Subject: Two-litre glass media bottle

Hello,

Our customers run culture-media kitchens and teaching labs. They mix, sterilise, store and pour media and buffers in one vessel. We need a reusable, graduated glass bottle with a screw cap, nominal 2000 mL, about 50,000 a year.

It has to hold 2000 mL with at least 200 mL of headroom for shaking. Shelves and washer racks allow 150 mm across and 290 mm high, closed. Empty, it should weigh no more than 1.2 kg, and it must stand without rocking.

The neck must take the caps, dispensers and bottle-top filters that labs already own, and our cap must fit their other bottles. That means GL45 to DIN 168-1: 45 mm thread, 4 mm pitch, 30 mm bore held to 0.2 mm either way, and 24 mm below the rim kept clear for closures.

Volume marks should come every 100 mL, from 500 to 1500 mL at least, true within 10%, and stay legible through brushing, ethanol and bleach.

The bottle goes through steam at 121 °C for 30 minutes with its cap on, and mustn't build up pressure. The washer can give it a sudden 60 °C change. Filled bottles go into a 4 °C room and sometimes lie on their sides, so they mustn't leak. People tighten to about 3 N m and should need less than 2 N m to open again. Pouring shouldn't leave drips running down the neck. Everything must come apart by hand for washing. Labs validate each material that touches the medium, so keep those few.

We're aiming at €7 complete, ex works. Our works blow, press, draw, grind and decorate glass; contract suppliers cover plastics, rubber, turned and stamped metal, and closures.

Regards,
Purchasing, laboratory ware

## Design

## What the bottle has to survive

Full, the bottle weighs about 30 N, and even upside down it puts only a small head on the closure: 0.26 m × 9810 N/m³ = 2.6 kPa. The hard cases are heat and hands.

- **Thermal step of 60 °C.** The upper bound on surface stress is EαΔT/(1−ν). For borosilicate 3.3 that is 64,000 × 3.3e-6 × 60 / 0.8 = 16 MPa. For soda-lime it is 70,000 × 9e-6 × 60 / 0.78 = 48 MPa, too much for glass that has been scratched in use. The body is borosilicate.
- **Steam at 121 °C.** Polypropylene bears it, but grows about 0.015% per °C while the glass hardly moves. Every plastic fit on the glass has to allow for that.
- **Closing torque.** The brief says about 3 N m; I design for 3.4.

## Choosing the layout

The body alternatives keep the same wall, cone and brim volume.

| Question | Option | Result |
|---|---|---|
| Body | 120 mm across | About 310 mm high closed; over the limit |
| | 150 mm across | About 240 mm high, but uses all the width, and the marks close up to 6.4 mm |
| | **136 mm across** | 264 mm high closed, marks 7.8 mm apart |
| Cap seal | Loose liner disc | Another piece and another wetted material to pay for and validate |
| | **Lip moulded in the cap** | One piece, one material |
| Pouring | Bare glass rim | Liquid can cling round the lip and reach the thread |
| | Insert in the bore | A 0.6 mm wall cuts the bore to 28.8 mm, outside GL45 |
| | **Ring outside the lip** | Leaves the bore free |
| Venting | Valve or membrane in the cap | More parts and cost |
| | **Loosened thread** | Costs nothing, but relies on the user |

The €7 aim settles the seal and, unless the buyer asks for more, the vent. It also rules out ground faces: every sealing surface on the glass is formed hot.

## Two litres below the cone

The inside is a cylinder of 63.7 mm radius, so each 100 mL raises the level by 100,000 / (π × 63.7²) = 7.8 mm. That gives equal steps. The cylinder and heel hold about 1860 mL; the 2000 mL level lies just below the small step in the shoulder. The 36° cone above provides headroom and leads liquid to the neck. Brim volume is about 2260 mL.

The wall is 4.3 mm and the floor 5 mm. A 6 mm wall would add roughly 800 cm² × 0.17 cm × 2.23 g/cm³ = 300 g and break the mass limit. The base is pushed up 2 mm in the middle, so the bottle stands on a ring about 105 mm across and a slightly bulged centre cannot make it rock.

There are 15 marks, from 400 to 1800 mL, long at the even hundreds. They are round grooves 0.15 mm deep and 0.8 mm wide, filled with fired enamel. Sunk enamel is sheltered from the brush, and so shallow a groove takes little from the wall, though it raises the stress there. Printed figures 4.5 mm high stand at the long marks, with the unit under the top one; bare ticks would leave no volume to read off.

## Sealing a bore that varies by 0.4 mm

The cap's plug lip is 30.5 mm across at its sealing band, 3 mm below the ceiling and 1.8 mm below the glass rim. Interference on the diameter is 0.5 mm nominal, 0.3 mm in the widest bore and 0.7 mm in the narrowest. The lip is about 0.6 mm thick so that it bends in. A 20° lead-in centres it on the 2 mm round of the mouth.

A rib 35 mm across lands on the flat rim as stop and second seal. Ignoring the lip's drag, and with friction of 0.25, 3.4 N m gives at most 3.4 / (0.0218 × 0.28 + 0.0175 × 0.25) = 325 N. Over a rib 0.5 mm wide that is 325 / (π × 35 × 0.5) = 6 MPa. Friction of only 0.08 would make it 900 N and 16 MPa, still well below the 30 MPa or so at which polypropylene yields. The skirt would have to travel about 3 mm further down to touch the glass collar, so the rib seats first.

The thread's lead angle is atan(4 / (π × 43.65)) = 1.7°, far below the friction angle, so the cap stays where it is left.

**Venting.** Half a turn lifts the cap 2 mm. In the narrowest bore this opens about 0.5 mm round the lip when cold and 0.3 mm at 121 °C, with two and a half turns of thread still engaged. A quarter turn leaves only about 0.05 mm in a nominal bore, which heat closes. The warning printed on the bottle therefore reads "Loosen cap half a turn or more to heat".

## A pouring edge that stays on when hot

The ring snaps over the glass lip. Its bead stretches from 37 to 38 mm, 2.7%, and drops into a groove 0.5 mm deep, where it lies almost relaxed. Creep therefore does not eat into the catch.

At the top the ring is stretched about 0.3 mm a side over the rounded edge of the rim and seals there. At 121 °C it grows 18.5 × 101 × 1.5e-4 = 0.28 mm, so its grip on the rim is all but gone until it cools. The bead's catch falls to about 0.2 mm a side.

The pouring face rises 0.7 mm outward from the rim to a narrow edge, so the last drop runs back inside. The cap's ceiling clears the ring by 0.5 mm, and its thread crests clear the fitted edge by about 0.6 mm a side.

## Pieces and how they are formed

| Piece | Material | Process at 50,000 a year | What it asks of the shape |
|---|---|---|---|
| Bottle | Borosilicate glass 3.3 | Blown in a split mould with a threaded neck ring, ticks impressed hot; annealed, screen printed, fired | Round form, generous radii, coarse rounded thread, collar for handling, no seam on the rim |
| Cap | Medical polypropylene, blue | Injection moulded on an unscrewing core, gated in the middle of the top | 1° draft outside, tapered lip without undercut, eight notches at the mouth to stop it turning with the core |
| Pouring ring | Medical polypropylene, natural | Injection moulded, pin-gated in the foot, stripped off its core | 0.6 mm wall, undercuts under 5%, foot 0.3 mm clear of the glass for the gate stub |

The volume carries moulds for all three. There are no catalogue parts; a contract moulder makes the cap and the ring. The neck and cap threads are formed in the tools to their GL45 limits round the common 45 mm diameter.

## Putting it together

1. Wash and inspect the marked bottle; check samples by weighing water.
2. Press the ring over the lip, one side first, until it snaps in.
3. Screw on the cap with a torque-limited chuck.
4. Leak test samples upside down and pack.

## Check against the brief

| Target | Verdict |
|---|---|
| 50,000 a year | Met: about 200 a working day is one every 2.4 minutes of a shift, slow for three moulded pieces and two assembly steps |
| 2000 mL plus 200 mL headroom | Met: about 260 mL above nominal |
| 150 × 290 mm | Met: 136 × 264 mm |
| 1.2 kg empty | Met: about 1 kg, 10.4 N to lift |
| Stands without rocking | To be tested; it bears on a ring |
| GL45 neck and cap | Nominal sizes met: 45 × 4 mm thread, 30 mm bore, 24 mm clear. Thread limits and bore tolerance are to be gauged. Ware that seals flat on the rim would meet the ring first, so the ring must come off. Our cap has only 1.2 mm of room above the rim and is to be tried on the labs' other bottles; taller pouring rings there must come off, or its ceiling must rise |
| Marks every 100 mL, 500 to 1500 mL | Met: they run from 400 to 1800 mL, with figures at the even hundreds |
| Marks within 10% | To be tested. With the radius 0.75 mm and the floor 1 mm out, the 400 mL mark errs by about 5.5% |
| Marks stay legible | To be tested. The figures are printed on the glass and aren't sunk, so they need the brush test too |
| Steam at 121 °C, cap on, no pressure | Missed with the cap tight. With the cap loosened by half a turn, the way out past lip and thread is still to be tested for pressure. The buyer must say whether relying on the user will do, or the cap needs a valve or membrane; the ring's grip is to be tested |
| 60 °C step | To be tested on marked bottles; 16 MPa upper bound on plain glass, but up to 16 × (1 + 2√(0.15 / 0.6)) = 32 MPa at the ticks. If they crack there, the ticks must be shallower |
| No leak lying down, at 4 °C | To be tested. Cooling takes 0.04 mm of the lip's squeeze, leaving 0.11 mm a side in the widest bore before creep and the lip's own tolerance; if it leaks, the lip must be wider |
| Bears 3 N m; opens below 2 N m | Closing met: 6 to 16 MPa on the rib at 3.4 N m, against about 30 MPa at yield. Opening missed on paper: straight after closing at 3 N m, with friction of 0.25, it takes 3 × (0.0218 × 0.22 + 0.0175 × 0.25) / 0.0105 = 2.6 N m. Creep lowers this; to be tested. Only friction of about 0.08 would bring the sum down to 2 N m, so the cap's tool waits for the buyer's answer: is 2.6 N m straight after closing acceptable, or is a torque-limiting cap worth its extra parts and cost? The model has the plain cap |
| No drips down the neck | To be tested |
| Comes apart by hand | To be tested. The ring needs an estimated 110 N pulled straight, far less when peeled from one side |
| Few wetted materials | Met: one glass, one polymer, in natural and blue; the blue pigment needs validating too |
| €7 | Not costed; the glass and both mouldings must be priced before tools are ordered. The unlined cap, plain thread vent and unground glass serve it |

**What stays open.** There is no relief valve, and the bottle is not rated for pressure or vacuum, so heating it tightly closed is dangerous. The screen print therefore carries the warning to loosen the cap by half a turn or more; it isn't sunk either, so it joins the figures in the brush test. At about 121 °C, or sooner on a small rim, the ring's grip on the rim runs out until it cools, though its bead still catches. If it no longer seals after repeated cycles, it must be moulded tighter at the rim. Cap and ring must come off for dry heat.

design.py (build123d, millimetres) builds the pieces and their assembly, and ends with product, the parts list, where each made piece names the folder of its shop programs. Its other words: bodies: what moves as one, the first standing still; joints: a tree, each at 0 in the pose drawn; after: joints that move first; holds_by: the pair that keeps a setting, or hand, or load; flexible: thin and springy; stops: copies that meet at the end of a range; order: each copy with the way it comes from, and how far; show: about six seconds of the product at work; comes_out: pulls right out; bends: pressed aside as the other moves; yearly: how many are made in a year; spec: the ratings, loads, sizes and flows of such a product.

FILE: design.py
"""Graduated 2000 mL glass media bottle with a GL45 screw cap and a pouring ring."""

from math import degrees, pi, radians, sqrt, tan

from build123d import *


# GL45 thread, DIN 168-1; neck and cap are plain and alike, without the play through which a loosened cap vents
THREAD_D, CORE_D, PITCH = 45, 42.3, 4
TURNS = 3  # from the seat until the cap is free

# Bottle
BODY_R, HEIGHT = 68, 260
WALL, BASE_WALL = 4.3, 5
PUSH_UP, PUSH_UP_R, STAND_R, BASE_ROUND = 2, 38, 49, 20  # depth of the hollow base
FOOT_R, FOOT_ROUND, HEEL_Z, HEEL_ROUND = 63.5, 11, 27, 120
SHOULDER_Z, SHOULDER_ROUND, CONE_ANGLE = 155.5, 28, 36
STEP_Z, STEP_H, STEP_IN = 167, 2.5, 0.4
NECK_R, NECK_ROUND, COLLAR_R, COLLAR_Z = 21.5, 15, 24, 233
BORE_R, THROAT_R, MOUTH_ROUND = 15, 16.5, 2  # GL45 mouth; the plunger holds the bore to 30 +-0.2
THREAD_TOP, THREAD_LENGTH = HEIGHT - 5, 13
LIP_R, RIM_R, RIM_ROUND, TAPER_H, TAPER_ROUND = 19, 18.5, 0.3, 1.3, 5  # the lip tapers to the rim and leads the ring on
GROOVE, GROOVE_FLANK, GROOVE_ROUND = 0.5, 0.5, 0.4  # catch of the pouring ring

# Graduation in mL: shallow round ticks, formed hot and filled with fired enamel
MARKS = range(400, 1801, 100)
LONG_TICK, SHORT_TICK, TICK_R, TICK_DEPTH = 12.5, 7, 0.6, 0.15
SCALE_ANGLE = 4  # the ticks begin this far right of the front

# Screen print in fired enamel: figures at the long ticks, and a warning
PRINT_T, STROKE_W, LETTER_PITCH = 0.05, 0.5, 3.2
FIGURE_ANGLE, WARNING_ANGLE = 19, -24  # the middle of the lines, right of where the ticks begin
WARNING = [("LOOSEN CAP", 120), ("HALF A TURN", 113), ("OR MORE", 106), ("TO HEAT", 99)]  # each line and its height
LETTERS = {  # straight strokes, each from x, y to x, y in a field of 2 x 4 mm
    "0": "0004 0424 2420 2000", "1": "1014 0314", "2": "0424 2422 2202 0200 0020", "4": "0402 0222 2420",
    "6": "2404 0400 0020 2022 2202", "8": "0004 0424 2420 2000 0222", "m": "0002 0222 1012 2022", " ": "",
    "A": "0004 0424 2420 0222", "C": "2404 0400 0020", "E": "0004 0424 0222 0020", "F": "0004 0424 0222",
    "H": "0004 2024 0222", "L": "0400 0020", "M": "0004 0412 1224 2420", "N": "0004 0420 2024",
    "O": "0004 0424 2420 2000", "P": "0004 0424 2422 2202", "R": "0004 0424 2422 2202 1220",
    "S": "2404 0402 0222 2220 2000", "T": "0424 1410", "U": "0400 0020 2024",
}

# Pouring ring: it seals on the edge of the rim, and its bead holds it down; it thumbs on from one side
RING_H, RING_WALL, RING_RISE = 4, 0.6, 0.7  # its face rises from the rim, so that the last drop runs back
RING_GRIP = 0.35  # stretch at the rim, more than the ring grows at 121 C
EDGE_R, EDGE_W, EDGE_H = 20.2, 0.3, 0.5  # pouring edge; stretched, it clears the crests of the cap's thread by 0.6
BEAD_Z, BEAD_LEAD = 0.3, 0.15  # snap bead; it lies in its groove all but unstretched, so that creep leaves the catch whole
RING_GAP, FOOT_GAP = 0.5, 0.3  # under the cap's ceiling, and over the glass ledge for the gate's stub
BEAD_R = LIP_R - GROOVE
RING_Z = HEIGHT + RING_RISE - RING_H

# Cap
CAP_H, CAP_TOP_R, BAND_R, BAND_H, DRAFT = 26, 25.4, 26.8, 6, 1
FLUTES, FLUTE_R, FLUTE_DEPTH = 40, 1.75, 0.8
CAP_WALL, MOUTH_R = 2.5, 23
PLUG_L, PLUG_WALL, SEAL_DROP = 3.5, 0.6, 3  # GL45 sealing lip; a quarter turn frees it, half a turn when hot
SQUEEZE, LEAD_IN, PLUG_DRAFT, ROOT_ROUND = 0.25, 20, 0.5, 0.4  # the lip tapers on both faces and has no undercut
SEAT_R, SEAT_W, SEAT_ROOT = 17.5, 0.5, 1.4  # rib that stops the cap on the glass rim and seals there
NOTCHES, NOTCH_W, NOTCH_R, NOTCH_H = 8, 8, 24.3, 2.5  # they hold the cap while its core unscrews
CEILING = CAP_H - CAP_WALL
CAP_Z = RING_Z + RING_H + RING_GAP - CEILING
CAP_THREAD_Z = THREAD_TOP - TURNS * PITCH - CAP_Z


def slope(angle):
    return tan(radians(angle))


STEP_R = BODY_R - (STEP_Z - SHOULDER_Z) * slope(CONE_ANGLE)
NECK_Z = STEP_Z + STEP_H + (STEP_R - STEP_IN - NECK_R) / slope(CONE_ANGLE)
ROOM_R = BODY_R - WALL
ROOM_SHOULDER_Z = SHOULDER_Z - WALL * slope(CONE_ANGLE / 2)
THROAT_Z = ROOM_SHOULDER_Z + (ROOM_R - THROAT_R) / slope(CONE_ANGLE)
THREAD_Z = THREAD_TOP - THREAD_LENGTH
LEDGE_Z = RING_Z - FOOT_GAP
CATCH_Z = BEAD_Z + GROOVE_FLANK

# Half sections of the bottle and of the cap's inside: (r, z), or (r, z, radius) at a rounded corner
OUTSIDE = [
    (0, PUSH_UP), (PUSH_UP_R, PUSH_UP, BASE_ROUND), (STAND_R, 0, BASE_ROUND),  # base
    (FOOT_R, 0, FOOT_ROUND), (BODY_R, HEEL_Z, HEEL_ROUND),  # heel
    (BODY_R, SHOULDER_Z, SHOULDER_ROUND), (STEP_R, STEP_Z, 2), (STEP_R - STEP_IN, STEP_Z + STEP_H, 2),  # shoulder and step
    (NECK_R, NECK_Z, NECK_ROUND), (NECK_R, COLLAR_Z - 2.5, 1),  # neck
    (COLLAR_R, COLLAR_Z - 1, 1.2), (COLLAR_R, COLLAR_Z + 1, 1.5), (CORE_D / 2, COLLAR_Z + 4.5, 2),  # collar
    (CORE_D / 2, THREAD_Z - 1, 0.6), (THREAD_D / 2, THREAD_Z), (THREAD_D / 2, THREAD_TOP), (CORE_D / 2, LEDGE_Z, 1),  # thread
    (BEAD_R, LEDGE_Z, GROOVE_ROUND), (BEAD_R, RING_Z + BEAD_Z, GROOVE_ROUND), (LIP_R, RING_Z + CATCH_Z, GROOVE_ROUND),  # groove
    (LIP_R, HEIGHT - TAPER_H, TAPER_ROUND), (RIM_R, HEIGHT, RIM_ROUND), (0, HEIGHT),  # lip
]
INSIDE = [
    (0, PUSH_UP + BASE_WALL), (PUSH_UP_R, PUSH_UP + BASE_WALL, BASE_ROUND), (STAND_R, BASE_WALL, BASE_ROUND),  # floor
    (FOOT_R - WALL, BASE_WALL, FOOT_ROUND - WALL), (ROOM_R, HEEL_Z, HEEL_ROUND),  # heel
    (ROOM_R, ROOM_SHOULDER_Z, SHOULDER_ROUND - WALL), (THROAT_R, THROAT_Z, NECK_ROUND + WALL),  # shoulder
    (BORE_R, COLLAR_Z, NECK_ROUND), (BORE_R, HEIGHT, MOUTH_ROUND),  # bore
    (SEAT_R, HEIGHT), (SEAT_R, HEIGHT + 1), (0, HEIGHT + 1),  # open mouth
]
CAP_INSIDE = [(MOUTH_R, 0.5), (THREAD_D / 2, CAP_THREAD_Z), (THREAD_D / 2, CEILING, 1), (0, CEILING)]


def half_section(points):
    with BuildSketch(Plane.XZ) as section:
        Polygon(*[p[:2] for p in points], align=None)
        for r, z, radius in (p for p in points if len(p) == 3):
            fillet(section.vertices().sort_by_distance((r, z, 0))[0], radius)
    return section.sketch


def tick_levels():
    """The height of each mark, from the volume below it."""
    datum = 2 * HEEL_Z  # the room is a plain cylinder from here up
    with BuildPart() as lower_room:
        revolve(half_section(INSIDE), Axis.Z)
        split(bisect_by=Plane.XY.offset(datum), keep=Keep.BOTTOM)
    return [round(datum + (1000 * ml - lower_room.part.volume) / (pi * ROOM_R**2), 1) for ml in MARKS]


def wall_r(z):
    """The outside radius of the body, up into the round of the shoulder."""
    rise = max(z - SHOULDER_Z + SHOULDER_ROUND * slope(CONE_ANGLE / 2), 0)
    return BODY_R - SHOULDER_ROUND + sqrt(SHOULDER_ROUND**2 - rise**2)


def make_tick(length, z):
    r = wall_r(z) + TICK_R - TICK_DEPTH
    with BuildPart() as tick:
        with BuildSketch(Plane.YZ), Locations((-r, z)):
            Circle(TICK_R)
        revolve(axis=Axis.Z, revolution_arc=degrees((length + TICK_R) / r))
        fillet(tick.faces().filter_by(GeomType.PLANE).edges(), TICK_R - 0.1)
    return tick.part


def make_stroke(x1, y1, x2, y2):
    """A straight stroke of a letter, with square ends half its width past the points."""
    scale = STROKE_W / 2 / sqrt((x2 - x1)**2 + (y2 - y1)**2)
    u, v = (x2 - x1) * scale, (y2 - y1) * scale
    return Polygon((x1 - u - v, y1 - v + u), (x1 - u + v, y1 - v - u),
                   (x2 + u + v, y2 + v - u), (x2 + u - v, y2 + v + u), align=None)


def make_print(lines, angle):
    """Lines of enamel lettering, rooted in the glass so that they join it."""
    strokes = []
    for text, z in lines:
        for i, letter in enumerate(text):
            x = (i - (len(text) - 1) / 2) * LETTER_PITCH - 1
            y = z - 1.8  # a little high, so that the lowest figure clears the round of the heel
            for stroke in LETTERS[letter].split():
                x1, y1, x2, y2 = map(int, stroke)
                strokes.append(make_stroke(x + x1, y + y1, x + x2, y + y2))
    face_r, corner_z = BODY_R + PRINT_T, SHOULDER_Z + PRINT_T * slope(CONE_ANGLE / 2)
    with BuildPart() as layer:
        with BuildSketch(Plane.XZ.offset(ROOM_R + 1)):
            add(strokes)
        extrude(amount=WALL)
        revolve(half_section([  # all that stands out further than the enamel
            (face_r, 0), (BODY_R + 10, 0), (BODY_R + 10, corner_z + 10),
            (face_r - 10 * slope(CONE_ANGLE), corner_z + 10), (face_r, corner_z, SHOULDER_ROUND + PRINT_T),
        ]), Axis.Z, mode=Mode.SUBTRACT)
    return Location((0, 0, 0), (0, 0, angle)) * layer.part


def make_bottle():
    levels = tick_levels()
    ticks = [make_tick(SHORT_TICK if ml % 200 else LONG_TICK, z) for ml, z in zip(MARKS, levels)]
    figures = [(str(ml), z) for ml, z in zip(MARKS, levels) if ml % 200 == 0] + [("mL", levels[-2])]
    enamel = [make_print(figures, FIGURE_ANGLE), make_print(WARNING, WARNING_ANGLE)]
    with BuildPart() as bottle:
        revolve(half_section(OUTSIDE), Axis.Z)
        revolve(half_section(INSIDE), Axis.Z, mode=Mode.SUBTRACT)
        add(ticks, mode=Mode.SUBTRACT)
        add(enamel)
    return bottle.part


def make_pouring_ring():
    foot_r, outer_r, rim_z = BEAD_R + BEAD_LEAD, LIP_R + RING_WALL, RING_H - RING_RISE
    with BuildPart() as ring:
        revolve(half_section([
            (foot_r, 0), (foot_r + RING_WALL, 0), (outer_r, CATCH_Z, 1), (outer_r + 0.05, rim_z - EDGE_H, 1),  # foot and sleeve
            (EDGE_R, RING_H - EDGE_H), (EDGE_R, RING_H), (EDGE_R - EDGE_W, RING_H), (RIM_R - RING_GRIP, rim_z),  # edge and face
            (LIP_R, rim_z - TAPER_H, 2), (LIP_R, CATCH_Z, GROOVE_ROUND), (BEAD_R, BEAD_Z),  # sealing cone and bead
        ]), Axis.Z)
    return ring.part


def make_cap():
    grip_r = CAP_TOP_R + (CAP_H - BAND_H) * slope(DRAFT)
    seal_r, tip_z, seat_z = BORE_R + SQUEEZE, CEILING - PLUG_L, HEIGHT - CAP_Z
    with BuildPart() as flute:  # a grip flute, which runs down to the band
        Cylinder(FLUTE_R, CAP_H, align=(Align.CENTER, Align.CENTER, Align.MIN))
        fillet(flute.edges().sort_by(Axis.Z)[0], 0.5)
    with BuildPart() as notch:
        with BuildSketch():
            RectangleRounded(3, NOTCH_W, 0.8)
        extrude(amount=NOTCH_H, taper=2 * DRAFT)
        fillet(notch.edges().group_by(Axis.Z)[-1], 0.5)
    with BuildPart() as cap:
        revolve(half_section([
            (0, CAP_H), (CAP_TOP_R, CAP_H, 1), (grip_r, BAND_H, 0.3),  # top and grip
            (BAND_R - BAND_H * slope(DRAFT), BAND_H, 0.5), (BAND_R, 0),  # band
            (MOUTH_R + 0.5, 0), *CAP_INSIDE,
        ]), Axis.Z)
        revolve(half_section([  # sealing lip: the band above its lead-in presses on the bore, and the mouth flares clear of its shank
            (seal_r - PLUG_WALL - PLUG_L * slope(PLUG_DRAFT), CEILING), (seal_r - PLUG_WALL, tip_z),
            (seal_r - (PLUG_L - SEAL_DROP) * slope(LEAD_IN), tip_z),
            (seal_r, CEILING - SEAL_DROP), (seal_r + SEAL_DROP * slope(PLUG_DRAFT), CEILING),
        ]), Axis.Z)
        revolve(half_section([  # seat rib
            (SEAT_R - SEAT_ROOT / 2, CEILING), (SEAT_R - SEAT_W / 2, seat_z),
            (SEAT_R + SEAT_W / 2, seat_z), (SEAT_R + SEAT_ROOT / 2, CEILING),
        ]), Axis.Z)
        roots = cap.edges().filter_by(GeomType.CIRCLE).filter_by_position(Axis.Z, CEILING - 0.01, CEILING + 0.01)
        fillet([edge for edge in roots if edge.radius < LIP_R], ROOT_ROUND)
        with PolarLocations(grip_r + FLUTE_R - FLUTE_DEPTH, FLUTES):
            with Locations(Location((0, 0, BAND_H + 0.2), (0, -DRAFT, 0))):
                add(flute.part, mode=Mode.SUBTRACT)
        with PolarLocations(NOTCH_R - 1.5, NOTCHES):
            add(notch.part, mode=Mode.SUBTRACT)
    return cap.part


if __name__ == "__main__":
    assembly = Compound(children=[
        Location((0, 0, 0), (0, 0, SCALE_ANGLE)) * make_bottle(),  # Bottle-1
        Location((0, 0, RING_Z)) * make_pouring_ring(),  # Pouring ring-1
        Location((0, 0, CAP_Z)) * make_cap(),  # Cap-1
    ])

NECK_THREAD = {"male": True, "d": THREAD_D, "pitch": PITCH, "from": [0, 0, THREAD_Z], "to": [0, 0, THREAD_TOP]}
CAP_THREAD = {"male": False, "d": THREAD_D, "pitch": PITCH, "from": [0, 0, CAP_THREAD_Z], "to": [0, 0, CEILING - 1]}
FREE = 360 * TURNS  # the threads part
ON_BODY = {"grip": "Bottle-1", "at": [BODY_R, 0, 100], "source": "worked"}
ON_CAP = {"joint": "cap", "grip": "Cap-1", "at": [CAP_TOP_R, 0, CAP_Z + 16], "hold": "Bottle-1",
          "by": [["Cap-1", "Bottle-1"]], "source": "worked"}
ON_RING = {"joint": "ring", "grip": "Pouring ring-1", "at": [EDGE_R, 0, HEIGHT + RING_RISE], "hold": "Bottle-1",
           "by": [["Pouring ring-1", "Bottle-1"]], "source": "worked"}
LOOSENING = [[0, 1500], [15, 850], [45, 550], [75, 10]]  # off the seat, the lip drags, the lip leaves the bore

product = {
    "name": "Graduated glass media bottle, 2000 mL, GL45",
    "yearly": 50000,
    "pieces": {
        "Bottle": {"folder": "bottle", "material": "borosilicate glass 3.3", "finish": "clear", "threads": [NECK_THREAD]},
        "Pouring ring": {"folder": "pouring_ring", "material": "PP medical", "finish": "clear", "flexible": True},
        "Cap": {"folder": "cap", "material": "PP medical", "finish": "#1a56b8 plastic", "threads": [CAP_THREAD]},
    },
    "bodies": {"bottle": ["Bottle-1"], "ring": ["Pouring ring-1"], "cap": ["Cap-1"]},
    "joints": [
        {"name": "cap", "type": "screw", "on": "bottle", "moves": "cap", "at": [0, 0, HEIGHT], "axis": [0, 0, 1],
         "pitch": PITCH, "range": [0, FREE], "comes_out": True, "holds_by": ["Cap-1", "Bottle-1"]},
        {"name": "ring", "type": "slide", "on": "bottle", "moves": "ring", "at": [0, 0, RING_Z], "axis": [0, 0, 1],
         "range": [0, RING_H], "after": {"cap": FREE}, "comes_out": True,  # a hand peels it off by one side
         "holds_by": ["Pouring ring-1", "Bottle-1"]},
    ],
    "stops": [{"joint": "cap", "at": 0, "between": ["Cap-1", "Bottle-1"]},
              {"joint": "ring", "at": 0, "between": ["Pouring ring-1", "Bottle-1"]}],
    "bends": [["Pouring ring-1", "Bottle-1"]],
    "order": [
        {"put": ["Bottle-1"]},
        {"put": ["Pouring ring-1"], "from": [0, 0, 1], "travel": 10},
        {"put": ["Cap-1"], "from": [0, 0, 1], "travel": 30},
    ],
    "show": [{"move": {"cap": FREE}, "seconds": 3}, {"move": {"cap": 0}, "seconds": 3}],
    "spec": {
        "size": [2 * BODY_R, 2 * BODY_R, 264], "grams": 1000,
        "mates": [["Bottle-1", "GL45 neck"], ["Cap-1", "GL45 cap"]],
        "wetted": ["Bottle-1", "Pouring ring-1", "Cap-1"],
        "meets": ["water", "ethanol", "bleach", "autoclave"], "range_c": [-40, 140],  # heated only with the cap loosened by half a turn or more
        "loads": [{"joint": "cap", "newton_metres": 3.4}],
        "acts": [
            {"act": "lift", **ON_BODY, "mate": "bench", "by": ["weight"], "curve": [[0, 0], [1, 10.4], [100, 10.4]]},
            {"act": "screw cap open", **ON_CAP, "from": 0, "to": FREE, "curve": LOOSENING + [[FREE, 5]]},
            {"act": "pour", **ON_BODY, "mate": "beaker", "by": ["weight of glass and liquid"],
             "curve": [[0, 30], [69, 30], [80, 24], [90, 17.7], [100, 12.2], [126, 10.3]]},  # a free tilt in degrees, with no joint
            {"act": "screw cap close", **ON_CAP, "from": FREE, "to": 0, "curve": [[FREE, 5], [75, 10], [45, 600], [15, 850], [0, 3000]]},
            {"act": "loosen screw cap to vent", **ON_CAP, "from": 0, "to": 180, "curve": LOOSENING + [[180, 5]]},
            {"act": "pull pouring ring off", **ON_RING, "from": 0, "to": RING_H,
             "curve": [[0, 10], [0.7, 110], [1, 45], [2, 0], [RING_H, 0]]},
            {"act": "press pouring ring on", **ON_RING, "from": RING_H, "to": 0,
             "curve": [[RING_H, 0], [3, 0], [2.2, 100], [0.9, 50], [0.6, 0], [0.1, 80], [0, 120]]},
        ],
    },
}
